We supply switchboard builders whose customers bill large feeders through instrument transformers. They need a drawout watthour meter for three-phase, three-wire circuits, which one fitter can remove for testing without touching the rear wiring.

1. Inputs: two 120 V, 60 Hz voltage circuits and two current circuits, 10 A continuous.
2. Error within 2% from 0.5 to 10 A at unity power factor.
3. A kWh reading on the front, visible with the board dead and without a battery. At full load it must not come round to zero within 100 days.
4. A dry changeover contact for 120 V, 0.1 A, AC or DC, wired at the rear, changing at least every 0.5 Wh.
5. The removable unit must be dead before it can move. Current transformers must never be open-circuited. One pull must not bring the unit right out. Disconnecting takes under 60 N.
6. Existing panels: cut-out 144 x 210 mm, four No. 10-32 screws on 157 x 112 mm centres. Some boards instead have two 5/16-18 studs, 91 mm apart across and 40.5 mm in height, the upper one on the left seen from behind.
7. Room at a cut-out: front 185 x 255 mm, 30 mm ahead of the panel face, 210 mm behind it. Mass up to 5.5 kg.
8. Existing looms: eight No. 10-32 terminal screws on ten places 12.7 mm apart, alternating between two rows 16 mm apart, the middle two places empty.
9. Indoor switchrooms, 0 to 40 °C, dusty. The cover takes a wire seal. Twenty years without lubrication.
10. 2 kV for one minute between circuits and earthed metal.
11. 2,000 a year at a factory cost of about 450 dollars, tooling paid back in three years.
12. We cut, form, weld, paint and plate metal, turn, mill, grind, cut gears, wind coils and assemble. Outside firms mould plastics and rubber, cast, forge, extrude, stamp, etch, and make springs, magnets, glass and circuit boards.

## Design

**What the numbers ask for**

Balanced full load is 1.73 x 120 V x 10 A = 2.08 kW. Five decimal figures starting at 1 kWh a turn hold 10,000 kWh, or 200 days; four would come round in 20. The light end is harder: at 0.5 A the driving torque is a twentieth of that at 10 A, so friction decides the accuracy there.

**A turning disk rather than electronics**

A static meter with a display goes blank on a dead board. Adding a stepping counter keeps the reading, but the count then depends on a power supply lasting twenty years. An induction disk driving pointers needs neither battery nor supply. Electronics serve only the pulse output and two indicator lamps, and their failure doesn't stop the register.

**Two stators on one disk**

Each stator is 81 mm high: a 42 mm voltage core, a 3.2 mm gap and a 36 mm current core. Two disks on one shaft would need 163 mm, but the cradle offers 149 mm above its contact deck. So both stators work on opposite sides of one aluminium disk, 90 mm across and 1 mm thick. It clears the voltage poles by 1.2 mm and the current poles by 1.0 mm.

I choose 1.2 Wh a turn. At 600 W the disk makes 600 / 1.2 / 60 = 8.33 rpm, with an estimated torque of 0.25 N mm. A magnet pair at 35 mm radius brakes it. The upper magnet has a nickel-iron compensator; the lower rides on an M8 bolt for coarse setting.

The cores are 16 sheets of 0.5 mm electrical steel. The voltage pole is a separate piece on a dovetail, so a wound bobbin slides on before the core closes. Film shims 0.35 mm thick centre it in its 0.4 mm shunt gaps. A pile of five sheets between the current poles saturates as current rises and offsets the current flux's own drag.

**Floating the rotor**

A pivot in a jewel would carry the rotor's 0.36 N on a point for twenty years. Two concentric ring magnets carry it instead, and 1.2 mm pins in acetal bushings take side thrust, dry. End play is 0.3 mm each way, which leaves at least 0.7 mm between disk and poles.

Register and guide friction is estimated at 0.0033 N mm. On a single-phase test at 0.5 A the drive is 0.25 x 0.5 / 2.5 = 0.05 N mm, so friction takes nearly 7%. That calls for a light acetal worm wheel and a copper plate round each voltage pole that shifts sideways to offset friction. Lifting the same plate trims the phase angle.

**Dials and pulses**

A single-start worm, a 100-tooth wheel and a 12:100 pair give 833.3 disk turns to the first pointer: 833.3 x 1.2 Wh = 1 kWh. Four 10:100 pairs follow. A vane on the shaft has two flags up and two down, crosswise, so the contact changes every quarter turn, 0.3 Wh.

**Dead before it moves**

Contacts that part as the cradle slides would leave the unit live when it starts to move. I put a separate plug between case and cradle. Its eight brass strips join brushes below to fingers above, and the lower latch can't open until the plug is out.

The leaves are 78 mm long at most. Laid lengthwise behind the movement they would take the depth from 187 to 265 mm, against 210 allowed, so they lie under it.

A phosphor bronze brush, 8 x 0.8 mm and 50 mm free, bent 7 mm beyond its seat, presses with 3EId/L³ = 6.3 N. The fingers press with about 4 N. Eight brushes and four fingers push the plug up with 66 N; eight fingers and the contact block above push back as hard. At a friction of 0.4 the plug pulls with 0.4 x 132 = 53 N.

As the plug leaves, each current pair of brushes springs up onto a shorting bar. Auxiliary fingers, whose crowns lie 17 mm further forward, still touch the plug at that moment, so the transformer circuit stays closed.

After 60 mm of travel a spring latch catches the flange until it is pressed. Two clips on the cradle grip the rear bosses and earth it.

**A case that passes the cut-out**

The shell is one 1.5 mm steel sheet bent into rear wall and sides, 143 mm wide. A moulded phenolic terminal block closes the bottom and a phenolic cap the top, so the floor is also the insulation. A 3 mm shell would add 1 kg and reach 5.8 kg. A cast case needs another large die, which 2,000 a year pays back slowly.

The case is 217 mm high at its foot, more than the cut-out. The underside steps up ahead of the foot, so the case goes in tilted, foot first; I estimate that it needs 208.5 mm.

The cover screws sit in the cover's corners. Ears outside it, 10 mm wide for the same bosses, would make it 188 mm wide. The handle stays behind the glass, with 1.2 mm to spare, so only the screw heads project beyond the cover.

**How the pieces are made**

- Flange, cradle sheets, cradle guides and latches are laser-cut and bent where needed, without press tools.
- Brushes, fingers, strips, links and laminations are needed in thousands, so they are stamped. Bronze bends have an inside radius of at least twice the thickness.
- Block, cap, plug and insulators are compression-moulded phenolic and the cover is melamine, all with draft. Brass inserts under the brushes keep the clamping metal to metal.
- The frame is the one die casting, in aluminium. It carries both bearings, eight core seats, brake and register; the bores and the faces for brake and register are machined.
- Shafts, posts and arbors are turned; gears are hobbed.

Magnets, winding wire, glass, lamps, moulding inserts and standard screws are bought.

**Putting it together**

The case is welded and painted, then takes the fitted terminal block, pulse posts and cap. The rotor goes into the frame, followed by guides, brake, pulse board, stators, register and nameplate. The frame is screwed into the cradle, which slides into the case. Latches, plug and cover follow.

**Check against the brief**

1. To be tested for heating at 10 A. The coils' 1.8 mm wire carries 10 / 2.54 = 3.9 A/mm², and leads of 2.5 mm², the largest that the lugs take, 4.0 A/mm².
2. To be tested. I estimate about 1.1% either way once centred.
3. Running time met: 10,000 / (2.08 x 24) = 200 days against 100. The pointers need no supply, but the dial is drawn with ticks only; its figures and kWh mark must be added before it can be read.
4. Interval met by the vane, 0.3 Wh against 0.5. The contact itself is missed so far: the pulse board is drawn without its components, and the sensors, their circuit and a contact for 120 V, 0.1 A, AC or DC, have still to be chosen and then tested. Each of the three posts has its M4x6 screw; with only two, one side of the changeover couldn't be wired.
5. Missed in part. The metering circuits are dead before the cradle moves, but a customer's pulse supply stays on the unit for the first few millimetres of travel. The changeover contact must therefore move from the cradle to the case, so that the fingers carry only its 6 V drive, which dies with the plug; its room and insulation behind the cradle have to be worked out. The 60 mm stop meets the need, and so does the shorting sequence in normal use. With the cradle partly out, though, the lower latch can be turned back and the plug pushed in, which would open a current circuit. A sprung stop in the case must bar the plug until the cradle, fully home, holds it aside; its place has to be worked out. The model below still lacks this stop and the moved contact, and can't be released without them. Pull is 53 N by calculation, to be tested.
6. Width met, 143 of 144 mm; tilted entry, 208.5 of 210 mm by estimate, to be tried in a panel. Positions met: screws on 157 x 112 mm, studs 91 mm apart across and 40.5 mm in height, the upper one on the left from behind.
7. Met: front 168 x 229 mm (limit 185 x 255), 26.3 mm ahead over the screw heads (30), 187.2 mm behind over the post screws (210), 4.77 kg (5.5).
8. Met: eight No. 10-32 screws at 12.7 mm pitch, alternating between rows 16 mm apart, the middle two places empty.
9. The screws are cross-drilled for the seal: met. Dust, temperature and life are to be tested; the 4 mm gasket is squeezed to 2.8 mm.
10. To be tested.
11. Not costed: the factory cost against 450 dollars, and the tooling spread over 6,000 meters, have to be worked out. Laser-cut sheet, a single casting and shared contact parts serve it.

Weak spots: the lag circuit has no temperature compensation, so at a power factor of 0.5 I expect about -0.13% a kelvin, or 2.6% over 20 K. The brief limits the error only at unity, so the buyer must be asked what is allowed there; a 2% limit would call for compensation. Light load uses about four fifths of its adjustment. Friction a quarter above the estimate would use up the rest, so it must be measured before release and the plate's 1 mm shift enlarged if necessary. Light load, lag and balance can be set only with the cradle out. The pointers are glued and can't be reset to zero.

design.py (build123d, millimetres) builds the pieces and their assembly, and ends with product, the parts list, where each made piece names the folder of its shop programs. Its other words: bodies: what moves as one, the first standing still; joins: how the copies of a body hold; joints: a tree, each at 0 in the pose drawn; after: joints that move first; holds_by: the pair that keeps a setting, or hand, or load; stops: copies that meet at the end of a range; couples: gears, screws, belts and cables; cables: drawn only; order: each copy with the way it comes from, and how far; show: about six seconds of the product at work; stands: false if it is held, hung or bolted down; mounted: what a wall, door or bench holds; comes_out: pulls right out; limbs: a latch, tab or flap that bends as part of its piece; yearly: how many are made in a year; spec: the ratings, loads, sizes and flows of such a product; tolerances: datums, sizes and fits that matter, by piece. Part 1 of 3:

FILE: design.py
"""Two-stator drawout switchboard watthour meter. Rear wall at y = 0, cover toward +y."""
from math import acos, cos, pi, radians, sin, tan

from build123d import *


# Case
CASE_W, DEPTH, SHEET, BEND_R = 143, 157, 1.5, 1.5
SHELL_Z, SEAM_Z, TOP_Z, MID_Z = 17, 207, 217, 114.5
INNER_W, CORNER_R = CASE_W - 2 * SHEET, SHEET + BEND_R
PLAY, SEAM_GAP, PRESS, FINE_PRESS, DRAFT = 0.3, 0.1, 0.03, 0.02, 1
FLANGE_W, FLANGE_H, FLANGE_T, FLANGE_R = 166, 228, 2.5, 12
OPEN_Z0, OPEN_Z1 = 27, 202
UNF10, UNF10_P = 4.83, 0.794  # No. 10-32 UNF: terminal and panel screws
UNC516, UNC516_P = 7.94, 1.411  # 5/16-18 UNC: surface-mounting studs
PANEL_HOLES = [(x, z) for x in (-78.5, 78.5) for z in (-56, 56)]
CORNERS = [(x, z) for x in (-73, 73) for z in (-102.5, 102.5)]
BOSSES = [(-45.5, 122), (45.5, 81.5)]
BOSS_D, BOSS_H, BOSS_SPIGOT, BOSS_THREAD = 13, 7.5, 11, 9.5
COVER_BOSS_D, COVER_BOSS_H, COVER_BOSS_SPIGOT = 10, 2.8, 7
PANEL_NUT_D, PANEL_NUT_H = 7.5, 2.5
CAP_SCREW_Z, CAP_HEAD_D, CAP_SINK, CAP_PILOT = 201, 8.4, 1, 3.7
FRONT_SCREWS = [(s * x, z) for x, z in ((31.75, 21), (56, 211)) for s in (-1, 1)]  # each 6 or more from the phenolic's edges
PILOT, PILOT_DEEP, M3_CLEAR, CLINCH = 2.55, 8.5, 3.4, 4.2  # for thread-cutting ST2.9 in phenolic, M3 and M3 clinch nuts
COVER_W, COVER_H, COVER_D, COVER_R, COVER_RIM, COVER_WALL = 168, 229, 14, 13, 2.8, 3
WINDOW, GLASS, WINDOW_UP = (124, 152), (132, 160, 3), 12.5
SEAL, SEAL_RIB = (142, 201, 17), 3  # inside every hole for panel and cover screws
GASKET_T = 4  # squeezed 30% under the rim and the rib
COVER_Y = DEPTH + FLANGE_T + COVER_BOSS_H

# Terminals
PITCH, ROW_Z = 12.7, (14, 30)
WAYS = [((k - 4.5) * PITCH, ROW_Z[k % 2]) for k in range(10)]
USED = WAYS[:4] + WAYS[6:]
BARREL_D, BARREL_BORE, BARREL_L, STUD_D, STUD_OUT = 16, 11, 13.5, 8.6, 17.5
UNDERSIDE = [(19, 0), (22.5, 5.5), (32, 5.5), (35, 11), (DEPTH, 12.5)]
POSTS_X, POST_Z = (-23, 0, 23), 151.5
POST_AF, POST_L, POST_STEM = 11, 21.5, 19.7
INSULATOR_D, INSULATOR_T, INSULATOR_SPIGOT, WASHER_D, WASHER_T = 19, 4.5, 12, 17, 1.2

# Drawout contacts. Every leaf is rooted at the front and trails behind the entering plug
LINK_Y, LINK_Z, LINK_W, LINK_NECK, LINK_T = 5.5, sum(ROW_Z) / 2, 9, 5, 1.8
STUD_AF, TENON_D, STAKE_D, STAKE_H = 8.73, 3.5, 5.3, 1  # 11/32 in hexagon bar
FINGER_W, FINGER_T, FINGER_FREE = 8, 0.6, 5.5  # bent 5.5 degrees further than it sits: 3.9 N on the plug
BRUSH_T, BRUSH_FREE = 0.8, 8  # 6.3 N on the plug, 2.5 N on a shorting bar
ROOT_Y, HEEL, CROWN_AT, CROWN_H, TAIL, BRUSH_AT, TIP_AT, TIP_DROP = 115, 7, 40, 7.5, 6, 57, 73, 2
SEAT_Z = LINK_Z + LINK_T / 2
INSERT_D, INSERT_L, INSERT_THREAD, INSERTS = 5, 7, 6, [(x, ROOT_Y, SEAT_Z - LINK_T) for x, _ in USED]
CROWN_Z = SEAT_Z + BRUSH_T + CROWN_H
BAR_Y, BAR_GAP, BAR_T = 36.7, 3, 1
BAR_Z, BARS_X = CROWN_Z - TIP_DROP + BAR_GAP, (-4 * PITCH, 4 * PITCH)
CURRENT_WAYS = (0, 1, 6, 7)
PLUG_Y, PLUG_L, PLUG_W, PLUG_T, STRIP_T, STRIP_L, STRIP_HOLE, STRIP_NOTCH = 49.5, 120, 128.4, 6, 0.5, 57, 52, 1.5
PLUG_Z, STRIP_Y = CROWN_Z + STRIP_T + PLUG_T / 2, PLUG_Y + STRIP_NOTCH
RAIL_Z, BLOCK_TOP, BLOCK_BOSS_Y = PLUG_Z + PLUG_T / 2 + PLAY, 44, 11
LEAD_IN = tan(radians(27))

# Cradle
CRADLE_W, CRADLE_Y0, CRADLE_Y1, CRADLE_TOP = INNER_W - 2, 30.5, 152, OPEN_Z1 - 2.5
UPPER_SEAT_Z, DECK_T, DECK_Y1, RUNNER_H = 2 * PLUG_Z - CROWN_Z + CROWN_H, 5, 145.5, 4
DECK_Z, UPPER_ROOT_Y = UPPER_SEAT_Z + DECK_T, ROOT_Y + 10  # staggered: without the plug, the cradle's fingers stand 3 clear of the case's
TRACK_Z, TRACK_T, TRACK_H, NOTCH = RAIL_Z + RUNNER_H + PLAY, 4, 7, 3
SIDE_Y, FOOT_X, FOOT_Y = (CRADLE_Y0 + SHEET + CRADLE_Y1) / 2, 60, 47
FEET = [(x, SIDE_Y + y) for x in (-FOOT_X, FOOT_X) for y in (-FOOT_Y, FOOT_Y)]
TIE_T, TIE_X, TIE_Z, LATCH_T = 3, 61.5, 192, 1.5
FRONT_BAR_T, FRONT_BAR_Z = 2.5, (42, 67.5)
HANDLE_D, HANDLE_X, HANDLE_Z, HANDLE_OUT, HANDLE_R = 4, 24, 54, 19, 6
LOCK_X, LOCK_Y, LOCK_Z, LOCK_TURN = -42, CRADLE_Y1 - SHEET, 46.5, 10.6
LUG_L, LUG_T, NUT_H, WAVE_T = 11, 0.8, 2.4, 0.5
PULSE_Z, PULSE_T, PULSE_FIX_X, PULSE_FIX_Z = POST_Z + CROWN_AT, 9, 38, 188
SAFETY_X, SAFETY_Y, SAFETY_Z, SAFETY_W, SAFETY_T, SAFETY_L = 22.5, 40, 198, 20, 0.8, 75
SAFETY_STOP, SAFETY_TURN = (112, 187.9), 7
BOSS_IN, BOSS_NOSE = 27, (7, 2)
CLIP_W, CLIP_T, CLIP_BASE, CLIP_REACH, CLIP_FREE, CLIP_HOLES = 18, 0.3, 16, 18.5, 7, (-4.5, 4.5)  # 5 N a jaw
CLIP_RIVETS = [(x, z + v) for x, z in BOSSES for v in CLIP_HOLES]

# Movement
SHAFT_Y, DISK_Z, DISK_D, DISK_T, SHAFT_D, SHAFT_Z, SHAFT_L = 92, 100, 90, 1, 4, 68.7, 115.6
FRAME_Y0, FRAME_Y1, FRAME_Y2 = CRADLE_Y0 + SHEET, 128, 148
FRAME_Z0, FRAME_Z1, FRAME_Z2 = 55, 117, 198
FRAME_W, RIM, WEB, WEB_Y, STOCK, BEARING_L, GUIDE_D, GUIDE_L = 22, 5, 3, 12.5, 0.7, 12, 12, 14
FRAME_SCREWS = [(6, 70), (-6, 70), (6, 176), (-6, 176)]
REGISTER_SCREWS, NAME_SCREWS, FRONT_BAR_SCREWS = [(6, 126), (-6, 187)], [(6, 74), (-6, 74)], [(6, 63), (-6, 63)]
DOWELS, DOWEL_D = [(-x, z) for x, z in REGISTER_SCREWS], 3
BRAKE_SCREWS, ADJUSTER_Z = [(6, DISK_Z - 4), (-6, DISK_Z - 4)], DISK_Z + 3.8
STATOR_X, LAMINATIONS, LAMINATION_T, LEG_W, CORE_FIT, CORE_SEAT = 28, 16, 0.5, 12, 4, 3
STACK = LAMINATIONS * LAMINATION_T
AMP_W, AMP_LEG, AMP_YOKE, AMP_HOLE_Y, LEG_Y = 44, 25, 11, 17.5, 13.5
OVERLOAD_SHEETS, OVERLOAD_GAP = 5, 0.1
VOLT_W, VOLT_YOKE, OUTER_LEG, SHUNT_Z, SHUNT_H, SHUNT_GAP, DOVETAIL = 56, 8, 9.5, 4.7, 6, 0.4, (4, 1.5)
SHIM_T = SHUNT_GAP - 0.05
BOBBIN_WALL, BOBBIN_TUBE, BOBBIN_PLAY, AMP_COIL, AMP_BUILD, VOLT_COIL, VOLT_BUILD = 1.4, 1.6, 0.1, 19, 4.8, 23, 9.8
SECONDARY_L, SECONDARY_BUILD, BOBBIN_SEAT = 1.5, 4.5, 0.25  # the bobbins are pushed against the inner side of their stacks
VOLT_LEG, VOLT_HOLE_Y = SHUNT_Z + SHUNT_H + VOLT_COIL + 0.5, (VOLT_W - OUTER_LEG) / 2
VOLT_POLE_Z, AMP_POLE_Z = DISK_Z + 1.7, DISK_Z - 1.5
VOLT_HOLE_Z, AMP_HOLE_Z = VOLT_POLE_Z + VOLT_LEG, AMP_POLE_Z - AMP_LEG - AMP_YOKE / 2
BALANCE_Y, BALANCE_Z, BALANCE_GAP = (LEG_W + SHUNT_GAP) / 2, SHUNT_Z + SHUNT_H / 2, 0.6
BALANCE_LUG = (STACK / 2 + 1, STACK / 2 + BOBBIN_WALL + VOLT_BUILD + 0.3)
LAG_T, LAG_R, LAG_WINDOW, LAG_BAR, LAG_LIFT, LAG_SHIFT, LAG_ROOM = 2, 1.6, 15, 2.8, 1, 1, 1.5
LAG_CLAMP_Z, LAG_EAR_X, LAG_EAR_Z, LAG_JACK_Y, LAG_WASHER_T = 10.5, -6, 22, 22.5, 0.8
LAG_EAR_Y, LAG_TOP = VOLT_W / 2 + LAG_SHIFT + LAG_R, VOLT_LEG + VOLT_YOKE + LAG_ROOM - LAG_LIFT  # the ears' bends stay off the core's edges
YOKE_W, YOKE_D, YOKE_OUT, YOKE_WALL, YOKE_SEAT = 20, 24, 24, 4, 15
YOKE_Y, YOKE_Z = FRAME_Y2 - RIM, DISK_Z - 1.5
BRAKE_R, BRAKE_GAP, MAGNET_D, MAGNET_H = 35, 4.8, 10, 5  # drag and drive are 0.25 N mm at 600 W and 8.33 rpm
HUB_D, HUB_L, HUB_SPIGOT, HUB_HEAD_D, HUB_HEAD_H = 12, 6, 7, 9, 0.8
BUSH_D, BUSH_FIT, BUSH_L, BUSH_FLANGE, PIN_D, PIN_L = 2.5, 2.53, 3, 0.7, 1.2, 4.5
GUIDE_FIT, GUIDE_STEP_D, GUIDE_STEP = 0.03, 8.9, 0.7
SHAFT_BODY_D, SHAFT_END_D, SHAFT_SEAT, FLOAT = 4.9, 3.95, 8, 0.85
VANE_Z, VANE_T, VANE_W, VANE_R, VANE_H = 142.5, 0.5, 6, 10.8, 6
SENSOR_H, SENSOR_Z = 1.5, [VANE_Z + VANE_T / 2 + v for v in (-3.5, 3.5)]  # 1.2 from the vane's flags
BOARD, BOARD_X, BOARD_Y, BOARD_Z, BOARD_HOLES = (70, 43, 1.6), 13.5, 85, 161.5, (-29, 29)
BOARD_TONGUE = (BOARD_Y - SHAFT_Y - 12, BOARD_Y - SHAFT_Y + 12, -26)
PULSE_PADS, SUPPLY_PADS = [(15 + 4.2 * k, 18.5) for k in (1, -1, 0)], [(-26 + 4.2 * k, 15) for k in range(2)]
GUIDE_Z, SET_SCREW_Z = (FRAME_Z0 + BEARING_L, FRAME_Z2 - BEARING_L), (FRAME_Z0 + 4.5, FRAME_Z2 - BEARING_L / 2)
CORE_SCREWS = [(SHAFT_Y + s * y, z) for s in (-1, 1) for y, z in ((AMP_HOLE_Y, AMP_HOLE_Z), (VOLT_HOLE_Y, VOLT_HOLE_Z))]
BOARD_SCREWS = [(BOARD_Y + y, BOARD_Z) for y in BOARD_HOLES]

# Register: 100 x 100 / 12 turns of 1.2 Wh make one turn of the first dial 1 kWh
MODULE, WHEEL, PINION, DRIVE, SHIFT, PRESSURE = 0.4, 100, 10, 12, 0.3, 20
WHEEL_T, PINION_L, STAIR, FIRST_STAIR, ARBOR_D, ARBOR_BODY_D, PIVOT_D, PIVOT_HOLE = 1.5, 3.3, 2.8, 1.15, 2, 2.7, 1.25, 1.3
JOURNAL_D, THRUST_T, WORM_WHEEL_BORE = 2.6, 0.5, ARBOR_D - PRESS
WORM_D, WORM_ROOT, WORM_L, WORM_FLAT, LEAD, WORM_Z = 7.9, 6.1, 7, 0.4, pi * MODULE, 165.5  # meshes half a tooth deep
WORM_NECK = WORM_Z - WORM_L / 2 - VANE_Z - VANE_T
DIALS = [(2 - k) * MODULE * (WHEEL + PINION) / 2 for k in range(5)]
DRIVE_ANGLE, DRIVE_CENTRES = 7 * 360 / WHEEL, MODULE * (WHEEL + DRIVE) / 2
DRIVE_U, DRIVE_V = DIALS[0] - DRIVE_CENTRES * cos(radians(DRIVE_ANGLE)), DRIVE_CENTRES * sin(radians(DRIVE_ANGLE))
DIAL_Z, DIAL_T, PILLAR_L, PILLARS = WORM_Z - DRIVE_V, 1, 16.5, [(u, v) for u in (-33, 33) for v in (-22, 22)]
PLATE_Y = FRAME_Y1 + SHEET
DIAL_Y, EAR_Y = PLATE_Y + PILLAR_L, SHAFT_Y + WHEEL_T / 2 + THRUST_T + PLAY / 2
JOURNAL_L = PLATE_Y + PLAY / 2 - SHAFT_Y - WHEEL_T / 2
ARBOR_L, REAR_PIVOT, FRONT_PIVOT = PILLAR_L - PLAY, 1.4, 5
TICK_R, TICK_L = 8.75, 2.5
NAME_T, LAMPS = 1, [(u, -24) for u in (-42, 42)]

BOTTOM = (Align.CENTER, Align.CENTER, Align.MIN)
TOP = (Align.CENTER, Align.CENTER, Align.MAX)
FRONT = Plane((0, 0, 0), x_dir=(-1, 0, 0), z_dir=(0, 1, 0)).location
REAR, RIGHT, LEFT = Plane.XZ.location, Plane.YZ.location, Rot(Z=180) * Plane.YZ.location
DOWN, OVER = Rot(X=180), Rot(Y=180)


def folded(middle, thickness, radius):
    """Section of folded sheet, from the corners of its middle line and its inside radius."""
    with BuildSketch() as section:
        with BuildLine():
            FilletPolyline(*middle, radius=radius + thickness / 2)
        trace(line_width=thickness)
    return section.sketch


def span(u0, u1, v0, v1, radius=0):
    """A rectangle between four limits."""
    with BuildSketch() as area:
        with Locations(((u0 + u1) / 2, (v0 + v1) / 2)):
            RectangleRounded(u1 - u0, v1 - v0, radius) if radius else Rectangle(u1 - u0, v1 - v0)
    return area.sketch


def plan(width, rear, radius):
    """Plan of the case: round at the rear corners, square against the flange."""
    with BuildSketch() as area:
        add(span(-width / 2, width / 2, rear, DEPTH))
        fillet(area.vertices().group_by(Axis.Y)[0], radius)
    return area.sketch


def peg(d, length, draft=DRAFT, mode=Mode.ADD):
    """A drafted round that narrows along +z."""
    Cone(d / 2, d / 2 - length * tan(radians(draft)), length, align=BOTTOM, mode=mode)


def cored(d, depth):
    """A moulded hole, d at half its depth, that narrows along -z."""
    taper = depth / 2 * tan(radians(0.6))
    Cone(d / 2 - taper, d / 2 + taper, depth, align=TOP, mode=Mode.SUBTRACT)


def tip_radius(teeth, shift):
    return MODULE * (teeth / 2 + 0.9 + shift)


def gear(teeth, shift, backlash=0.04):
    """Involute wheel with a tooth on +x."""
    angle, pitch = radians(PRESSURE), MODULE * teeth / 2
    base, root, tip = pitch * cos(angle), pitch - MODULE * (1.25 - shift), tip_radius(teeth, shift)
    half = (MODULE * (pi / 2 + 2 * shift * tan(angle)) - backlash) / (2 * pitch) + tan(angle) - angle
    start = max(base, root - 0.02)
    flank = [(r, half - tan(acos(base / r)) + acos(base / r)) for r in (start, (start + tip) / 2, tip)]
    left, right = ([(r * cos(a), side * r * sin(a)) for r, a in flank] for side in (1, -1))
    with BuildSketch() as tooth:
        with BuildLine():
            ThreePointArc(*left)
            ThreePointArc(*right)
            Line(left[2], right[2])
            Polyline(left[0], (0.8 * left[0][0], 0.8 * left[0][1]), (0.8 * right[0][0], 0.8 * right[0][1]), right[0])
        make_face()
    with BuildSketch() as wheel:
        Circle(root)
        with PolarLocations(0, teeth):
            add(tooth.sketch)
    return wheel.sketch


def staked_length(hole_d, tenon_d, grip, head_d, head_h, bore=0):
    """Length of a tenon that fills its hole and forms its head."""
    return ((hole_d**2 - bore**2) * grip + (head_d**2 - bore**2) * head_h) / (tenon_d**2 - bore**2)


# ---------------------------------------------------------------- case
def make_shell():
    x, notch = (CASE_W - SHEET) / 2, BARREL_D / 2 + 0.5
    with BuildPart() as p:
        with BuildSketch(Plane.XY.offset(SHELL_Z + SEAM_GAP)):
            add(folded([(-x, DEPTH), (-x, SHEET / 2), (x, SHEET / 2), (x, DEPTH)], SHEET, BEND_R))
        extrude(amount=SEAM_Z - SHELL_Z - 2 * SEAM_GAP)
        with BuildSketch(Plane.XZ):
            add(span(WAYS[0][0] - notch, WAYS[-1][0], 0, ROW_Z[0] + notch))
            with Locations(*[(x, z - 2 * notch) for x, z in WAYS[1::2]]):
                SlotCenterToCenter(4 * notch, 2 * notch, rotation=90)
            with Locations(*BOSSES):
                Circle(BOSS_SPIGOT / 2 + 0.1)
            with Locations(*[(x, POST_Z) for x in POSTS_X]):
                Circle(INSULATOR_SPIGOT / 2 + 0.15)
        extrude(amount=-SHEET, mode=Mode.SUBTRACT)
        with Locations(Plane.XZ), Locations((0, CAP_SCREW_Z)):
            CounterSinkHole(CAP_HEAD_D / 2 - CAP_SINK, CAP_HEAD_D / 2, SHEET, 90)
    return p.part


def make_flange():
    with BuildPart() as p:
        with BuildSketch():
            RectangleRounded(FLANGE_W, FLANGE_H, FLANGE_R)
            add(span(-INNER_W / 2, INNER_W / 2, OPEN_Z0 - MID_Z, OPEN_Z1 - MID_Z), mode=Mode.SUBTRACT)
        extrude(amount=FLANGE_T)
        with Locations(*PANEL_HOLES):
            Hole(UNF10 / 2)
        with Locations(*CORNERS):
            Hole(COVER_BOSS_SPIGOT / 2 + 0.1)
        with Locations(*[(x, z - MID_Z) for x, z in FRONT_SCREWS]):
            Hole(M3_CLEAR / 2)
    return p.part


def weld_boss(d, height, spigot, reach, thread, depth):
    with BuildPart() as p:
        Cylinder(d / 2, height, align=BOTTOM)
        chamfer(p.edges().sort_by(Axis.Z)[-1], 0.6)
        Cylinder(spigot / 2, reach, align=TOP)
        with Locations((0, 0, height)):
            Hole(thread / 2, depth)
    return p.part


def make_mounting_boss():
    """Takes a mounting stud or the earth wire. Inside the case it is a bare stainless pin for the cradle's earth clip"""
    length, taper = BOSS_NOSE
    with BuildPart() as p:
        add(weld_boss(BOSS_D, BOSS_H, BOSS_SPIGOT, BOSS_IN - length, UNC516, BOSS_THREAD))
        with Locations((0, 0, -BOSS_IN)):
            Cone(BOSS_SPIGOT / 2 - taper, BOSS_SPIGOT / 2, length, align=BOTTOM)
    return p.part


def make_cradle_guide():
    """Holds the contact block's runner down on its rail; the lower latch drops into its notch"""
    catch = LOCK_Y + LATCH_T + 2 * PLAY
    with BuildPart() as p:
        with BuildSketch():
            Polygon((CRADLE_Y0 + 2.5, 0), (catch, 0), (DEPTH, (DEPTH - catch) * LEAD_IN), (DEPTH, TRACK_H), (CRADLE_Y0 + 2.5, TRACK_H), align=None)
            add(span(catch - 4.5, catch, TRACK_H - NOTCH, TRACK_H), mode=Mode.SUBTRACT)
        extrude(amount=TRACK_T)
    return p.part


def make_cover_boss():
    return weld_boss(COVER_BOSS_D, COVER_BOSS_H, COVER_BOSS_SPIGOT, FLANGE_T, 4, COVER_BOSS_H + FLANGE_T)


def make_panel_nut():  # tapped in line with the flange
    return ring(PANEL_NUT_D, UNF10, PANEL_NUT_H)


def make_block_bracket():
    with BuildPart() as p:
        with BuildSketch(Plane.YZ):
            add(folded([(SHEET / 2, 18), (SHEET / 2, SHEET / 2), (15, SHEET / 2)], SHEET, BEND_R))
        extrude(amount=9, both=True)
        with Locations((0, BLOCK_BOSS_Y - SHEET)):
            Hole(2)
    return p.part


def make_cap(drilled=True):
    wall, tongue, lug = 4, SEAM_Z - OPEN_Z1, 10
    x, gap = INNER_W / 2 - PLAY, FRONT_SCREWS[-1][0] - 8
    with BuildPart() as p:
        with BuildSketch():
            add(plan(CASE_W, 0, CORNER_R + 0.5))
        extrude(amount=TOP_Z - SEAM_Z, taper=DRAFT)
        fillet(p.edges().group_by(Axis.Z)[-1].filter_by(lambda e: e.center().Y < DEPTH - 1), 3)
        chamfer(p.edges().group_by(Axis.Z)[0].filter_by(lambda e: e.center().Y < DEPTH - 1), 0.6)
        with BuildSketch():
            add(span(-x, x, SHEET + 0.05, DEPTH, 2))
        extrude(amount=-tongue, taper=DRAFT)
        with BuildSketch(Plane.XY.offset(-tongue)):
            add(span(3 - x, x - 3, 5, DEPTH - lug, 2))
        extrude(amount=TOP_Z - OPEN_Z1 - wall, taper=DRAFT, mode=Mode.SUBTRACT)
        with BuildSketch():  # room for the latches, between the lugs of the front screws
            add(span(-gap, gap, DEPTH - 2 * lug, DEPTH + 1))
        extrude(amount=-tongue, taper=-DRAFT, mode=Mode.SUBTRACT)
        with BuildSketch(Plane.XY.offset(-tongue)):
            add(span(-6, 6, SHEET + 0.05 + tongue * tan(radians(DRAFT)), 13))
        extrude(amount=-7, taper=DRAFT)
        with BuildSketch(Plane.XY.offset(-tongue)):
            add(span(-6, 6, 3, 13))
        extrude(amount=TOP_Z - OPEN_Z1 - wall, taper=-DRAFT)
        if drilled:
            with Locations(Plane.XZ), Locations((0, CAP_SCREW_Z - SEAM_Z)):
                Hole(CAP_PILOT / 2, 15)
            with Locations(Plane.XZ.offset(-DEPTH)), Locations(*[(x, z - SEAM_Z) for x, z in FRONT_SCREWS[2:]]):
                Hole(PILOT / 2, lug + 1)
    return p.part

def stud_bores(length):
    """Hexagon pockets, which take the torque of the terminal screws"""
    with BuildPart() as p:
        with BuildSketch(Plane.XZ), Locations(*USED):
            RegularPolygon((STUD_AF + PLAY) / 2, 6, major_radius=False, rotation=30)
        extrude(amount=-length, taper=0.6)
    return p.part

def make_terminal_block(drilled=True):
    trough_y, trough_z, lane, rib, sill = 31.8, 8.5, PLUG_W / 2 + PLAY, 1.4, 11
    floor, ramp = PLUG_Z - PLUG_T / 2 - PLAY, 9
    with BuildPart() as p:
        with BuildSketch(Plane.XY.offset(SHELL_Z)):
            add(plan(CASE_W, 0, CORNER_R))
        extrude(amount=-SHELL_Z, taper=DRAFT)
        with BuildSketch(Plane.XY.offset(SHELL_Z)):
            add(plan(INNER_W - 2 * PLAY, SHEET + 0.2, 2))
        extrude(amount=BLOCK_TOP - SHELL_Z, taper=DRAFT)
        with BuildSketch(Plane.YZ):
            Polygon(*UNDERSIDE, (DEPTH, 0), align=None)
            Polygon((CRADLE_Y0, RAIL_Z), (DEPTH - ramp, RAIL_Z), (DEPTH, RAIL_Z - ramp * LEAD_IN), (DEPTH, BLOCK_TOP), (CRADLE_Y0 - 0.3, BLOCK_TOP), align=None)
        extrude(amount=CASE_W, both=True, mode=Mode.SUBTRACT)
        # Inside: trough, lanes, barriers, pads and sill
        with BuildSketch(Plane.XY.offset(trough_z)):
            add(span(-62.5, 62.5, LINK_Y - 0.05, trough_y))
        extrude(amount=BLOCK_TOP, taper=-DRAFT, mode=Mode.SUBTRACT)
        with BuildSketch(Plane.XY.offset(SHELL_Z)):
            add(span(-lane, lane, 24, DEPTH + 1))
        extrude(amount=BLOCK_TOP, taper=-DRAFT, mode=Mode.SUBTRACT)
        with BuildSketch(Plane.XY.offset(SHELL_Z)):
            add(span(-lane - 1, lane + 1, DEPTH - sill, DEPTH))
        extrude(amount=OPEN_Z0 - SHELL_Z, taper=DRAFT)
        with BuildSketch(Plane.XY.offset(OPEN_Z0)), Locations((0, DEPTH - 2)):
            Trapezoid(2 * lane + 6, 8, 65, rotation=180)
        extrude(amount=BLOCK_TOP, taper=-DRAFT, mode=Mode.SUBTRACT)
        with BuildSketch(Plane.XY.offset(SHELL_Z)):
            add(span(-lane - 1, lane + 1, ROOT_Y - HEEL, ROOT_Y + HEEL))
        extrude(amount=SEAT_Z - LINK_T - SHELL_Z, taper=DRAFT)
        with BuildSketch(Plane.YZ):
            Polygon((3, trough_z), (trough_y + 0.5, trough_z), (trough_y + 0.5, SHELL_Z), (DEPTH - 0.5, SHELL_Z), (DEPTH - 0.5, OPEN_Z0),
                    (DEPTH - ramp, floor), (PLUG_Y + 0.1, floor), (PLUG_Y - 0.1, PLUG_Z + 2), (3, PLUG_Z + 2), align=None)
        walls = extrude(amount=lane, both=True, mode=Mode.PRIVATE)
        with BuildSketch(Plane.XY.offset(trough_z)), Locations(*[(k * PITCH, 0) for k in range(-4, 5)]):
            add(span(-rib, rib, 2, DEPTH))
        add(extrude(amount=BLOCK_TOP - trough_z, taper=DRAFT, mode=Mode.PRIVATE) & walls)
        with BuildSketch(Plane.XY.offset(SHELL_Z)), Locations(*[(k * PITCH, 0) for k in (-5, 5)]):  # the outer brushes too lie between two walls
            add(span(-rib - 0.3, rib + 0.3, ROOT_Y - BRUSH_AT, ROOT_Y - HEEL - 3))
        extrude(amount=floor - SHELL_Z, taper=DRAFT)
        with BuildSketch(Plane.XY.offset(floor)), Locations(*[(x, 0) for x in BARS_X]):
            add(span(-3, 3, BAR_Y - 4.2, PLUG_Y + 1))
        extrude(amount=PLUG_T, taper=-DRAFT, mode=Mode.SUBTRACT)
        with BuildSketch(Plane.XY.offset(SHELL_Z)), Locations(*[(x, BAR_Y) for x in BARS_X]):
            Rectangle(PITCH - LINK_NECK - 0.5, 8.8)
        extrude(amount=BAR_Z - SHELL_Z, taper=DRAFT)
        with BuildSketch(Plane.XY.offset(trough_z)):
            add(span(-4.5, 4.5, 3, BLOCK_BOSS_Y + 4.5, 2))
        extrude(amount=BLOCK_TOP - trough_z, taper=DRAFT)
        # Barrels: the lower row is stepped
        with Locations(*[Pos(x, 2.5, z) * REAR for x, z in WAYS[1::2]]):
            peg(BARREL_D, BARREL_L + 2.5, 1.5)
        with Locations(*[Pos(x, 2.5, z) * REAR for x, z in WAYS[::2]]):
            peg(BARREL_D, 8, 1.5)
            peg(BARREL_D - 1.4, BARREL_L + 2.5, 1.5)
        with Locations(*[Pos(x, -BARREL_L, z) * FRONT for x, z in WAYS]):
            peg(BARREL_BORE, BARREL_L, mode=Mode.SUBTRACT)
        add(stud_bores(LINK_Y), mode=Mode.SUBTRACT)
        with Locations(*INSERTS):
            Hole(INSERT_D / 2, INSERT_L)
        with Locations(*[(x, BAR_Y, BAR_Z) for x in BARS_X], (0, BLOCK_BOSS_Y, BLOCK_TOP)):
            cored(PILOT, PILOT_DEEP + 0.7)
        if drilled:
            with Locations(Plane.XZ.offset(-DEPTH)), Locations(*FRONT_SCREWS[:2]):
                Hole(PILOT / 2, PILOT_DEEP)
    return p.part


def make_terminal_stud(staked=True):
    with BuildPart() as p:
        Cylinder(STUD_D / 2, STUD_OUT + LINK_Y, align=BOTTOM)
        chamfer(p.edges().sort_by(Axis.Z)[-1], 0.5)
        with BuildSketch():
            RegularPolygon(STUD_AF / 2, 6, major_radius=False)
        extrude(amount=LINK_Y)
        with Locations((0, 0, STUD_OUT + LINK_Y)):
            Cylinder(UNF10 / 2, 9, align=TOP, mode=Mode.SUBTRACT)
        Cylinder(TENON_D / 2, LINK_T if staked else staked_length(TENON_D, TENON_D, LINK_T, STAKE_D, STAKE_H), align=TOP)
        if staked:
            with Locations((0, 0, -LINK_T)):
                Cylinder(STAKE_D / 2, STAKE_H, align=TOP)
    return p.part


def make_link():
    rise, reach = ROW_Z[1] - LINK_Z, ROOT_Y - LINK_Y
    with BuildPart() as p:
        with BuildSketch(Plane.YZ):
            add(folded([(LINK_T / 2, rise), (LINK_T / 2, 0), (reach, 0)], LINK_T, BEND_R))
        extrude(amount=LINK_NECK / 2, both=True)
        with BuildSketch(), Locations((0, reach)):
            RectangleRounded(LINK_W, 2 * HEEL, 1)
        extrude(amount=LINK_T / 2, both=True)
        with BuildSketch(Plane.XZ), Locations((0, rise)):
            RectangleRounded(LINK_W, LINK_W, 1)
        extrude(amount=-LINK_T)
        with Locations((0, reach)):
            Hole(M3_CLEAR / 2)
        with Locations(Plane.XZ), Locations((0, rise)):
            Hole(TENON_D / 2 + 0.05, LINK_T)
    return p.part


def leaf(middle, width, t):
    with BuildPart() as p:
        with BuildSketch(Plane.YZ):
            add(folded([(y, z + t / 2) for y, z in middle], t, 2.5 * t))
        extrude(amount=width / 2, both=True)
        Hole(M3_CLEAR / 2, 2)
    return p.part


def make_finger():
    """On the cradle, at the pulse posts, and over each current brush, where it meets the plug 20 mm before the short opens"""
    crown = CROWN_H - FINGER_T + 0.05
    return leaf([(-5, 0), (HEEL, 0), (CROWN_AT, crown), (CROWN_AT + 4, crown - 1)], FINGER_W, FINGER_T)


def make_brush():
    """The case's main contact. Without the plug, the tips of a current pair spring up against their shorting bar"""
    crown, tip = CROWN_H + 0.13, CROWN_H - TIP_DROP
    return leaf([(-5, 0), (HEEL, 0), (CROWN_AT + 4, 3.2), (BRUSH_AT, crown), (BRUSH_AT + TAIL, tip), (TIP_AT, tip)], FINGER_W, BRUSH_T)


def make_shorting_bar():
    with BuildPart() as p:
        with BuildSketch():
            add(span(-(PITCH + FINGER_W) / 2, (PITCH + FINGER_W) / 2, -4, ROOT_Y - TIP_AT - BAR_Y + 4.5, 1))
        extrude(amount=BAR_T)
        Hole(M3_CLEAR / 2)
    return p.part


def make_pulse_post():
    with BuildPart() as p:
        with BuildSketch():
            RegularPolygon(POST_AF / 2, 6, major_radius=False)
        extrude(amount=POST_L)
        with BuildSketch(Plane.XZ):
            Polygon((POST_AF / 2, POST_L), (POST_AF, POST_L - POST_AF / 2 * tan(radians(30))), (POST_AF, POST_L), align=None)
        revolve(axis=Axis.Z, mode=Mode.SUBTRACT)
        Cylinder(2.5, POST_STEM, align=TOP)  # M5
        chamfer(p.edges().sort_by(Axis.Z)[0], 0.6)
        with Locations((0, 0, POST_L)):
            Cylinder(2, 8, align=TOP, mode=Mode.SUBTRACT)
    return p.part


def make_insulator():
    with BuildPart() as p:
        with BuildSketch():
            Circle(INSULATOR_D / 2)
        extrude(amount=INSULATOR_T, taper=DRAFT)
        fillet(p.edges().sort_by(Axis.Z)[-1], 0.5)
        Cylinder(INSULATOR_SPIGOT / 2, SHEET / 2 - 0.1, align=TOP)
        Hole(2.65)
    return p.part


def make_cover(tapped=True):
    with BuildPart() as p:
        with BuildSketch():
            RectangleRounded(COVER_W, COVER_H, COVER_R)
        extrude(amount=COVER_D, taper=6)
        fillet(p.edges().group_by(Axis.Z)[-1], 3)
        with BuildSketch():
            RectangleRounded(COVER_W - 2 * COVER_RIM, COVER_H - 2 * COVER_RIM, COVER_R - COVER_RIM)
        extrude(amount=COVER_D - COVER_WALL, taper=4, mode=Mode.SUBTRACT)
        with BuildSketch():
            RectangleRounded(*SEAL)
            offset(amount=SEAL_RIB)
            RectangleRounded(*SEAL, mode=Mode.SUBTRACT)
            with Locations(*CORNERS):
                Circle(4.5)
        extrude(amount=COVER_D - COVER_WALL, taper=-DRAFT)
        with BuildSketch(Plane.XY.offset(COVER_D)), Locations((0, WINDOW_UP)):
            RectangleRounded(*WINDOW, 6)
        extrude(amount=-COVER_WALL, taper=-3, mode=Mode.SUBTRACT)
        with BuildSketch(Plane.XY.offset(PLUG_Y + PLUG_L + 0.7 - COVER_Y)), Locations((0, PLUG_Z - MID_Z)):  # traps the plug
            SlotOverall(30, 3)
        extrude(amount=COVER_WALL + 1, taper=-DRAFT)
        with Locations(*CORNERS):
            peg(5, COVER_D - COVER_WALL, 0.6, Mode.SUBTRACT)
            if tapped:  # M4: keeps the waisted screws captive
                Hole(2)
    return p.part


def make_gasket():
    with BuildPart() as p:
        with BuildSketch():
            RectangleRounded(COVER_W - 0.4, COVER_H - 0.4, COVER_R - 0.2)
            RectangleRounded(SEAL[0] - 2 * PLAY, SEAL[1] - 2 * PLAY, SEAL[2] - PLAY, mode=Mode.SUBTRACT)
            with Locations(*CORNERS):
                Circle(COVER_BOSS_D / 2 + 0.2, mode=Mode.SUBTRACT)
            with Locations(*[(x + (5 if x > 0 else -5), z) for x, z in PANEL_HOLES]):
                RectangleRounded(PANEL_NUT_D + 10, PANEL_NUT_D + 1, 2, mode=Mode.SUBTRACT)
        extrude(amount=GASKET_T)
    return p.part


# ---------------------------------------------------------------- plug and cradle
def make_plug():
    """Its nose is bevelled all round, and notched so that no strip can turn on its screw; two fingers draw it out by its eyes."""
    x, z, nose, bevel = PLUG_W / 2, PLUG_T / 2, 3, 4
    with BuildPart() as p:
        with BuildSketch() as outline:
            Polygon((nose * LEAD_IN - x, 0), (x - nose * LEAD_IN, 0), (x, nose), (x, PLUG_L), (-x, PLUG_L), (-x, nose), align=None)
            fillet(outline.vertices().group_by(Axis.Y)[-1], 5)
        extrude(amount=z, both=True, taper=12)
        with BuildSketch(), Locations((-42, PLUG_L - 11), (42, PLUG_L - 11)):
            SlotOverall(28, 13)
        extrude(amount=z, both=True, taper=-12, mode=Mode.SUBTRACT)
        with BuildSketch(Plane.YZ):
            Polygon((0, z - bevel * LEAD_IN), (bevel, z), (0, z), align=None)
            mirror(about=Plane.XZ)
        extrude(amount=x, both=True, mode=Mode.SUBTRACT)
        with BuildSketch(Plane.YZ):
            Polygon((0, 0), (STRIP_NOTCH, 0), (STRIP_NOTCH + 0.1, z - bevel * LEAD_IN), (STRIP_NOTCH + bevel, z), (0, z), align=None)
            mirror(about=Plane.XZ)
        seats = extrude(amount=x, both=True, mode=Mode.PRIVATE)
        with BuildSketch(), Locations(*[(u, 0) for u, _ in USED]):
            Rectangle(FINGER_W + PLAY, 4 * bevel)
        add(extrude(amount=z, both=True, taper=-DRAFT, mode=Mode.PRIVATE) & seats, mode=Mode.SUBTRACT)
        with Locations(*[(u, STRIP_NOTCH + STRIP_HOLE) for u, _ in USED]):
            Hole(M3_CLEAR / 2)
    return p.part


def make_plug_strip():
    z = PLUG_T / 2
    with BuildPart() as p:
        with BuildSketch(Plane.YZ):
            add(span(-0.1, PLUG_L, -z, z, z - STRIP_T))
            offset(amount=STRIP_T)
            add(span(-0.1, PLUG_L, -z, z, z - STRIP_T), mode=Mode.SUBTRACT)
            add(span(-1, STRIP_L, -PLUG_T, PLUG_T), mode=Mode.INTERSECT)
        extrude(amount=FINGER_W / 2, both=True)
        with Locations((0, STRIP_HOLE)):
            Hole(M3_CLEAR / 2)
    return p.part


def make_cradle_side():
    """Its outer face lies on x = 0; one piece serves left and right."""
    x, end, low = -SHEET / 2, (CRADLE_Y1 - FRAME_Y0 - SHEET) / 2, CORNER_R + 1
    height, screw_x = CRADLE_TOP - DECK_Z, TIE_X - CRADLE_W / 2
    with BuildPart() as p:
        with BuildSketch(Plane.XY.offset(low)):
            add(folded([(screw_x - 5, -end), (x, -end), (x, end), (screw_x - 5, end)], SHEET, BEND_R))
        extrude(amount=height - low)
        for y in (-FOOT_Y, FOOT_Y):
            with BuildSketch(Plane.XZ.offset(y)):
                add(folded([(x, low + 5), (x, SHEET / 2), (FOOT_X - CRADLE_W / 2 - 5, SHEET / 2)], SHEET, BEND_R))
            extrude(amount=5, both=True)
        with BuildSketch(Plane.YZ):
            add(span(15 - end, end - 15, 20, height - 18, 6))
        extrude(amount=-SHEET, mode=Mode.SUBTRACT)
        with Locations(*[(FOOT_X - CRADLE_W / 2, y) for y in (-FOOT_Y, FOOT_Y)]):
            Hole(2, SHEET)
        with Locations(Plane.XZ), Locations((screw_x, TIE_Z - DECK_Z)):
            Hole(CLINCH / 2)
    return p.part


def make_cradle_back():
    x, low, top = CRADLE_W / 2 - CORNER_R, DECK_Z + CORNER_R + 1, SAFETY_Z - CORNER_R - 2
    with BuildPart() as p:
        with BuildSketch(Plane.XZ):
            add(span(-x, x, low, top, 2))
            for u in (-26, 26):
                add(span(u - 9, u + 9, low + 16, top - 20, 6), mode=Mode.SUBTRACT)
        extrude(amount=-SHEET)
        with BuildSketch(Plane.YZ.offset(SAFETY_X)):
            add(folded([(SHEET / 2, top - 2), (SHEET / 2, SAFETY_Z - SHEET / 2), (SAFETY_Y - CRADLE_Y0 + 6, SAFETY_Z - SHEET / 2)], SHEET, BEND_R))
        extrude(amount=SAFETY_W / 2, both=True)
        with Locations((SAFETY_X, SAFETY_Y - CRADLE_Y0, SAFETY_Z)):
            Hole(CLINCH / 2, SHEET)
        with Locations(Plane.XZ):
            with Locations(*FRAME_SCREWS):
                Hole(M3_CLEAR / 2, SHEET)
            with Locations((-PULSE_FIX_X, PULSE_FIX_Z), (PULSE_FIX_X, PULSE_FIX_Z)):
                Hole(CLINCH / 2, SHEET)
            with Locations(*CLIP_RIVETS):
                Hole(1.6, SHEET)
    return p.part


def make_earth_clip():
    """Both jaws wipe 8 mm along a mounting boss before the cradle can be latched."""
    jaw = [(CLIP_BASE / 2, CLIP_T / 2), ((BOSS_SPIGOT + CLIP_T) / 2 - 0.05, CLIP_REACH), (CLIP_BASE / 2, CLIP_REACH + 4.5)]
    with BuildPart() as p:
        with BuildSketch(Plane.XZ):
            add(folded([*[(-x, z) for x, z in jaw[::-1]], *jaw], CLIP_T, 3 * CLIP_T))
        extrude(amount=CLIP_W / 2, both=True)
        with Locations(*[(0, v) for v in CLIP_HOLES]):
            Hole(1.6, 1)
    return p.part


def contact_body():
    """The deck between its two runners, before the lanes are sunk."""
    x, rear, shoulder = INNER_W / 2 - 0.5, CRADLE_Y0 - RUNNER_H * tan(radians(DRAFT)), Plane.XY.offset(RAIL_Z + RUNNER_H - DECK_Z)
    with BuildPart() as p:
        with BuildSketch(shoulder):
            Polygon((3 - x, rear), (x - 3, rear), (x, rear + 6), (x, DECK_Y1), (-x, DECK_Y1), (-x, rear + 6), align=None)
        extrude(amount=-RUNNER_H, taper=DRAFT)
        with BuildSketch(shoulder):
            add(span(TRACK_T - x, x - TRACK_T, rear, DECK_Y1))
        extrude(amount=-shoulder.origin.Z, taper=3)
    return p.part


def make_contact_block():
    height, lane = DECK_Z - RAIL_Z, FINGER_W / 2 + 1
    with BuildPart() as p:
        add(contact_body())
        with BuildSketch(Plane.XY.offset(-DECK_T)):
            for x, _ in WAYS:
                add(span(x - lane, x + lane, 0, DEPTH))
        extrude(amount=-height, taper=-DRAFT, mode=Mode.SUBTRACT)
        with BuildSketch(Plane.YZ):
            Polygon((DECK_Y1 - 6, -height), (DECK_Y1, -height), (DECK_Y1, 6 * LEAD_IN - height), align=None)
        extrude(amount=INNER_W, both=True, mode=Mode.SUBTRACT)
        with BuildSketch(), Locations(*[(s * k * PITCH, 0) for s in (-1, 1) for k in range(1, 6)]):  # barriers keep the lugs from turning, and leave a socket room at the nuts
            add(span(-1.1, 1.1, UPPER_ROOT_Y - LUG_L - 5, UPPER_ROOT_Y - 5))
        extrude(amount=7.5, taper=DRAFT)
        with Locations(*[Pos(x, y, -DECK_T) * DOWN for x, y in FEET]):
            peg(8, 4.4)
        with Locations(*FEET):
            cored(PILOT, PILOT_DEEP + 0.05)
        with Locations(*[(x, UPPER_ROOT_Y) for x, _ in USED]):
            Hole(M3_CLEAR / 2)
    return p.part


def make_pulse_block():
    with BuildPart() as p:
        with BuildSketch():
            add(span(-PULSE_FIX_X - 6, PULSE_FIX_X + 6, -9, 6, 2))
        extrude(amount=PULSE_T, taper=DRAFT)
        with BuildSketch(Plane.XY.offset(PULSE_T)), Locations(*[(x + s * (FINGER_W / 2 + 1.15), 0) for x in POSTS_X for s in (-1, 1)]):  # keys for the fingers
            add(span(-1, 1, -8, 5))
        extrude(amount=1.5, taper=DRAFT)
        with Locations(*[(x, 0, PULSE_T) for x in POSTS_X]):
            cored(PILOT, PULSE_T - 2.2)
        with Locations(*[(x, PULSE_FIX_Z - PULSE_Z, PULSE_T) for x in (-PULSE_FIX_X, PULSE_FIX_X)]):
            cored(M3_CLEAR + 0.2, PULSE_T)
    return p.part


def make_tie_bar():
    with BuildPart() as p:
        with BuildSketch():
            RectangleRounded(2 * TIE_X + 10, 17, 2)
        extrude(amount=TIE_T)
        with Locations((-TIE_X, 0), (TIE_X, 0)):
            Hole(M3_CLEAR / 2)
        Hole(1.5)
    return p.part


def make_latch():
    with BuildPart() as p:
        with BuildSketch(Plane.YZ):
            add(folded([(-7, 13), (-7, LATCH_T / 2), (OPEN_Z1 + 3.5 - TIE_Z, LATCH_T / 2)], LATCH_T, BEND_R))
        extrude(amount=5, both=True)
        fillet(p.edges().filter_by(Axis.Z).group_by(Axis.Y)[-1] + p.edges().filter_by(Axis.Y).group_by(Axis.Z)[-1], 3)
        Hole(2.1)
    return p.part


def make_front_bar():
    """Ties the cradle's sides to the front of the frame, and carries the handle and the lower latch."""
    x = INNER_W / 2 - TRACK_T - 0.7
    with BuildPart() as p:
        with BuildSketch():
            add(span(-x, x, *FRONT_BAR_Z, 2))
        extrude(amount=FRONT_BAR_T)
        with Locations(*FRONT_BAR_SCREWS):
            Hole(M3_CLEAR / 2)
        with Locations((-HANDLE_X, HANDLE_Z), (HANDLE_X, HANDLE_Z)):
            Hole(HANDLE_D / 2 + 0.1)
        with Locations((-LOCK_X, LOCK_Z)):
            Hole(1.5)
    return p.part


def make_handle():
    with BuildPart() as p:
        with BuildLine():
            FilletPolyline((-HANDLE_X, 0), (-HANDLE_X, HANDLE_OUT), (HANDLE_X, HANDLE_OUT), (HANDLE_X, 0), radius=HANDLE_R)
        with BuildSketch(Plane.XZ), Locations((-HANDLE_X, 0)):
            Circle(HANDLE_D / 2)
        sweep()
    return p.part


def make_lower_latch():
    """Its tongue lies in a guide's notch, and its toe 0.5 over the plug: it can't open until the plug is out, and bars the slot while it is open."""
    tip, low = INNER_W / 2 - 0.7 + LOCK_X, TRACK_Z + TRACK_H - NOTCH - LOCK_Z
    toe = PLUG_Z + PLUG_T / 2 + 0.5 - LOCK_Z - 0.9
    with BuildPart() as p:
        with BuildSketch() as lever:
            Polygon((LOCK_X - 6, -4.5), (14, -4.5), (tip - 5, low), (tip, low), (tip, low + 3.4), (tip - 5, low + 3.4), (14, 4.5), (LOCK_X - 6, 4.5), align=None)
            fillet(lever.vertices().group_by(Axis.X)[0].sort_by(Axis.Y)[-1], 3)
        extrude(amount=LATCH_T)
        with BuildSketch(Plane.YZ.offset(LOCK_X)):
            add(folded([(0, LATCH_T / 2), (toe, LATCH_T / 2), (toe + 13 * tan(radians(30)), LATCH_T / 2 + 13)], LATCH_T, BEND_R))
        extrude(amount=6, both=True)
        Hole(2.1)
    return p.part

def make_safety_latch():
    """Its barb meets the flange after 60 mm of travel; 8 N on its tail press it down to a peg of the frame."""
    return leaf([(-5, 0), (HEEL, 0), (SAFETY_L - 18, 8), (SAFETY_L - 18, 1.5), (SAFETY_L, 1.5)], SAFETY_W, SAFETY_T)


# ---------------------------------------------------------------- movement
def make_frame(machined=True):
    y0, y1, y2 = FRAME_Y0 - STOCK, FRAME_Y1 + STOCK, FRAME_Y2 + STOCK
    web_z = (AMP_HOLE_Z + 5, VOLT_HOLE_Z - 5)
    with BuildPart() as p:
        with BuildSketch(Plane.YZ) as outline:
            Polygon((y0, FRAME_Z0), (y2, FRAME_Z0), (y2, FRAME_Z1), (y1, FRAME_Z1), (y1, FRAME_Z2), (y0, FRAME_Z2), align=None)
            fillet(outline.vertices(), 2)
        extrude(amount=FRAME_W / 2, both=True, taper=2)
        with BuildSketch(Plane.YZ) as window:
            add(span(FRAME_Y0 + RIM, YOKE_Y + 1.5, FRAME_Z0 + 4, FRAME_Z1 - 4))
            add(span(FRAME_Y0 + RIM, FRAME_Y1 - RIM, FRAME_Z0 + 4, FRAME_Z2 - 4))
            add(span(SHAFT_Y - 10, SHAFT_Y + 10, 0, GUIDE_Z[0]), mode=Mode.SUBTRACT)
            add(span(SHAFT_Y - 10, SHAFT_Y + 10, GUIDE_Z[1], TOP_Z), mode=Mode.SUBTRACT)
            add(span(YOKE_Y - STOCK, DEPTH, DISK_Z - YOKE_SEAT / 2, DISK_Z + YOKE_SEAT / 2), mode=Mode.SUBTRACT)
            fillet(window.vertices(), 1)
        extrude(amount=FRAME_W / 2, both=True, taper=-3, mode=Mode.SUBTRACT)
        with BuildSketch(Plane.YZ):
            for z0, z1, front in ((FRAME_Z0 + 2, web_z[0], FRAME_Y2), (web_z[1], FRAME_Z2 - 2, FRAME_Y1)):
                add(span(FRAME_Y0 + 2, SHAFT_Y - WEB_Y, z0, z1))
                add(span(SHAFT_Y + WEB_Y, front - 2, z0, z1))
        extrude(amount=WEB / 2, both=True, taper=3)
        with BuildSketch(Plane.YZ), Locations(*CORE_SCREWS):
            Circle(3.9)
        extrude(amount=STATOR_X, both=True, taper=1.2)
        with BuildSketch(Plane.YZ), Locations(SAFETY_STOP):
            Circle(3.9)
        extrude(amount=STATOR_X, taper=1.2)
        with BuildSketch(Plane.YZ), Locations(*BOARD_SCREWS):
            Circle(3.5)
        extrude(amount=BOARD_X, taper=1.5)
        webs = p.faces().filter_by(Plane.YZ).filter_by(lambda f: abs(f.center().X) < WEB)
        roots = webs.edges().filter_by(lambda e: e.center().Z < web_z[0] - 0.2 or e.center().Z > web_z[1] + 0.2)
        fillet(roots.filter_by(lambda e: abs(e.center().Y - SHAFT_Y) > WEB_Y + 0.2), 0.8)
        with BuildSketch(Plane.YZ):  # room for the gap bolt
            add(span(SHAFT_Y + BRAKE_R - 10, SHAFT_Y + BRAKE_R + 10, web_z[0] - 5, web_z[0] + 5, 2))
        extrude(amount=WEB, both=True, taper=-3, mode=Mode.SUBTRACT)
        if machined:
            with BuildSketch(Plane.YZ):
                add(span(0, FRAME_Y0, 0, TOP_Z))
                add(span(FRAME_Y2, DEPTH, 0, TOP_Z))
                add(span(FRAME_Y1, DEPTH, FRAME_Z1 + 0.3, TOP_Z, 5))
                add(span(YOKE_Y - 2, YOKE_Y, DISK_Z - 10, DISK_Z + 10))
            extrude(amount=FRAME_W, both=True, mode=Mode.SUBTRACT)
            with Locations((0, SHAFT_Y)):
                Hole(GUIDE_D / 2, TOP_Z)
            with Locations(*[Pos(s * STATOR_X, y, z) * way for s, way in ((1, RIGHT), (-1, LEFT)) for y, z in CORE_SCREWS]):
                Cylinder(CORE_FIT / 2, CORE_SEAT, align=TOP, mode=Mode.SUBTRACT)
                Cylinder(1.5, 9, align=TOP, mode=Mode.SUBTRACT)
            with Locations(Plane.YZ.offset(BOARD_X)), Locations(*BOARD_SCREWS):
                Cylinder(1.5, 7, align=TOP, mode=Mode.SUBTRACT)
            with Locations(Plane.YZ), Locations(*[(SHAFT_Y, z) for z in SET_SCREW_Z]):
                Cylinder(1.5, FRAME_W, align=BOTTOM, mode=Mode.SUBTRACT)
            for y, holes, d in ((FRAME_Y0 + 2, FRAME_SCREWS, 3), (FRAME_Y1 - 2, REGISTER_SCREWS + DOWELS, 3), (FRAME_Y2 - 2, NAME_SCREWS + FRONT_BAR_SCREWS, 3),
                                (FRAME_Y2 - 2, BRAKE_SCREWS, M3_CLEAR), (FRAME_Y2 - 2, [(0, ADJUSTER_Z)], 4.5)):
                with Locations(Plane.XZ.offset(-y)), Locations(*holes):
                    Cylinder(d / 2, 10, mode=Mode.SUBTRACT)
    return p.part


def lamination(outline, holes=()):
    """Pole faces on y = 0."""
    with BuildPart() as p:
        with BuildSketch() as sheet:
            Polygon(*outline, *[(-u, v) for u, v in outline[::-1]], align=None)
            fillet(sheet.vertices(), 0.5)
            for u, v, d in holes:
                with Locations((u, v), (-u, v)):
                    Circle(d / 2, mode=Mode.SUBTRACT)
        extrude(amount=LAMINATION_T)
    return p.part


def dovetail(grow=0):
    return [(LEG_W / 2 + grow, VOLT_LEG), (LEG_W / 2 + DOVETAIL[1] + grow, VOLT_LEG + DOVETAIL[0] + grow)]


def make_pole_lamination():
    """The centre leg takes its coil first, and then slides into the yoke."""
    return lamination([(LEG_W / 2, 0), *dovetail()])


def make_voltage_lamination():
    """The outer legs turn in as a shunt, so that the flux lags the voltage by 84 degrees."""
    tip, inner, outer = LEG_W / 2 + SHUNT_GAP, VOLT_W / 2 - OUTER_LEG, VOLT_W / 2
    return lamination([*dovetail(0.08)[::-1], (inner, VOLT_LEG), (inner, SHUNT_Z + SHUNT_H), (tip, SHUNT_Z + SHUNT_H), (tip, SHUNT_Z),
                       (outer, SHUNT_Z), (outer, VOLT_LEG + VOLT_YOKE)], [(VOLT_HOLE_Y, VOLT_LEG, CORE_FIT + 0.1), (VOLT_HOLE_Y, LAG_LIFT + LAG_CLAMP_Z, M3_CLEAR)])


def make_gap_shim():
    """One in each shunt gap centres the pole, which the dovetail leaves free to tilt."""
    with BuildPart() as p:
        with BuildSketch():
            RectangleRounded(STACK, SHUNT_H, 0.5)
        extrude(amount=SHIM_T)
    return p.part


def make_current_lamination():
    inner, outer = LEG_Y - LEG_W / 2, LEG_Y + LEG_W / 2
    return lamination([(inner, AMP_LEG), (inner, 0), (outer, 0), (outer, AMP_LEG), (AMP_W / 2, AMP_LEG), (AMP_W / 2, AMP_LEG + AMP_YOKE)],
                      [(AMP_HOLE_Y, AMP_LEG + AMP_YOKE / 2, CORE_FIT + 0.1)])


def make_overload_shunt():
    """A pile bridges the current poles between paper shims. It saturates from 4 A, and the flux that it gives up offsets the poles' own drag."""
    half = LEG_Y - LEG_W / 2 - OVERLOAD_GAP
    return lamination([(half, -STACK / 2), (half, STACK / 2)])


def coil_section(grow):
    return span(-STACK / 2 - grow, STACK / 2 + grow, -LEG_W / 2 - grow, LEG_W / 2 + grow, grow)


def bobbin_bore(length):
    """Its small end is 0.6 over the stack and 0.3 over the leg."""
    with BuildPart() as p:
        with BuildSketch():
            Rectangle(STACK + 1.05, LEG_W + 0.75)
        extrude(amount=length, taper=0.55)
    return p.part


def bobbin(length, build, *partitions):
    tube, flange = BOBBIN_TUBE, BOBBIN_WALL + build + 0.3
    with BuildPart() as p:
        with BuildSketch(Plane.YZ):
            add(span(-LEG_W / 2 - tube, LEG_W / 2 + tube, 0.5, length - 0.5))
        extrude(amount=STACK / 2 + tube, both=True, taper=0.6)
        fillet(p.edges().filter_by(Axis.Z).filter_by(lambda e: abs(e.center().X) > 1), tube)
        with BuildSketch(Plane.YZ):
            for z in (0, *partitions, length - BOBBIN_WALL):
                add(span(-LEG_W / 2 - flange, LEG_W / 2 + flange, z, z + BOBBIN_WALL))
        extrude(amount=STACK / 2 + flange, both=True, taper=0.5)
        add(bobbin_bore(length), mode=Mode.SUBTRACT)
    return p.part


def balance_lug():
    """Section of the lug under the voltage bobbin, and the middle of its screw."""
    z = VOLT_LEG - BOBBIN_PLAY - BALANCE_Z
    return span(BALANCE_Y - 3.7, BALANCE_Y + 3.7, VOLT_COIL - 0.8, z + 3.6, 0.5), (BALANCE_Y, z)


def make_voltage_bobbin(tapped=True):
    """A wall parts the 120 V winding from the secondary. The steel screw in its lug bridges a shunt gap, and takes up to 5% off this stator's torque."""
    (section, middle), (start, end) = balance_lug(), BALANCE_LUG
    with BuildPart() as p:
        add(bobbin(VOLT_COIL, VOLT_BUILD, BOBBIN_WALL + SECONDARY_L))
        with BuildSketch(Plane.YZ.offset(start)):
            add(section)
        extrude(amount=end - start, taper=0.6)
        with Locations(Plane.YZ.offset(end)), Locations(middle):
            cored(3.1, end - start)
            if tapped:
                Hole(2, end - start)
    return p.part


def make_current_bobbin():
    return bobbin(AMP_COIL, AMP_BUILD)


def winding(start, end, build):
    with BuildPart() as p:
        with BuildSketch(Plane.XY.offset(start)):
            add(coil_section(BOBBIN_WALL + build))
            add(coil_section(BOBBIN_TUBE), mode=Mode.SUBTRACT)
        extrude(amount=end - start)
    return p.part
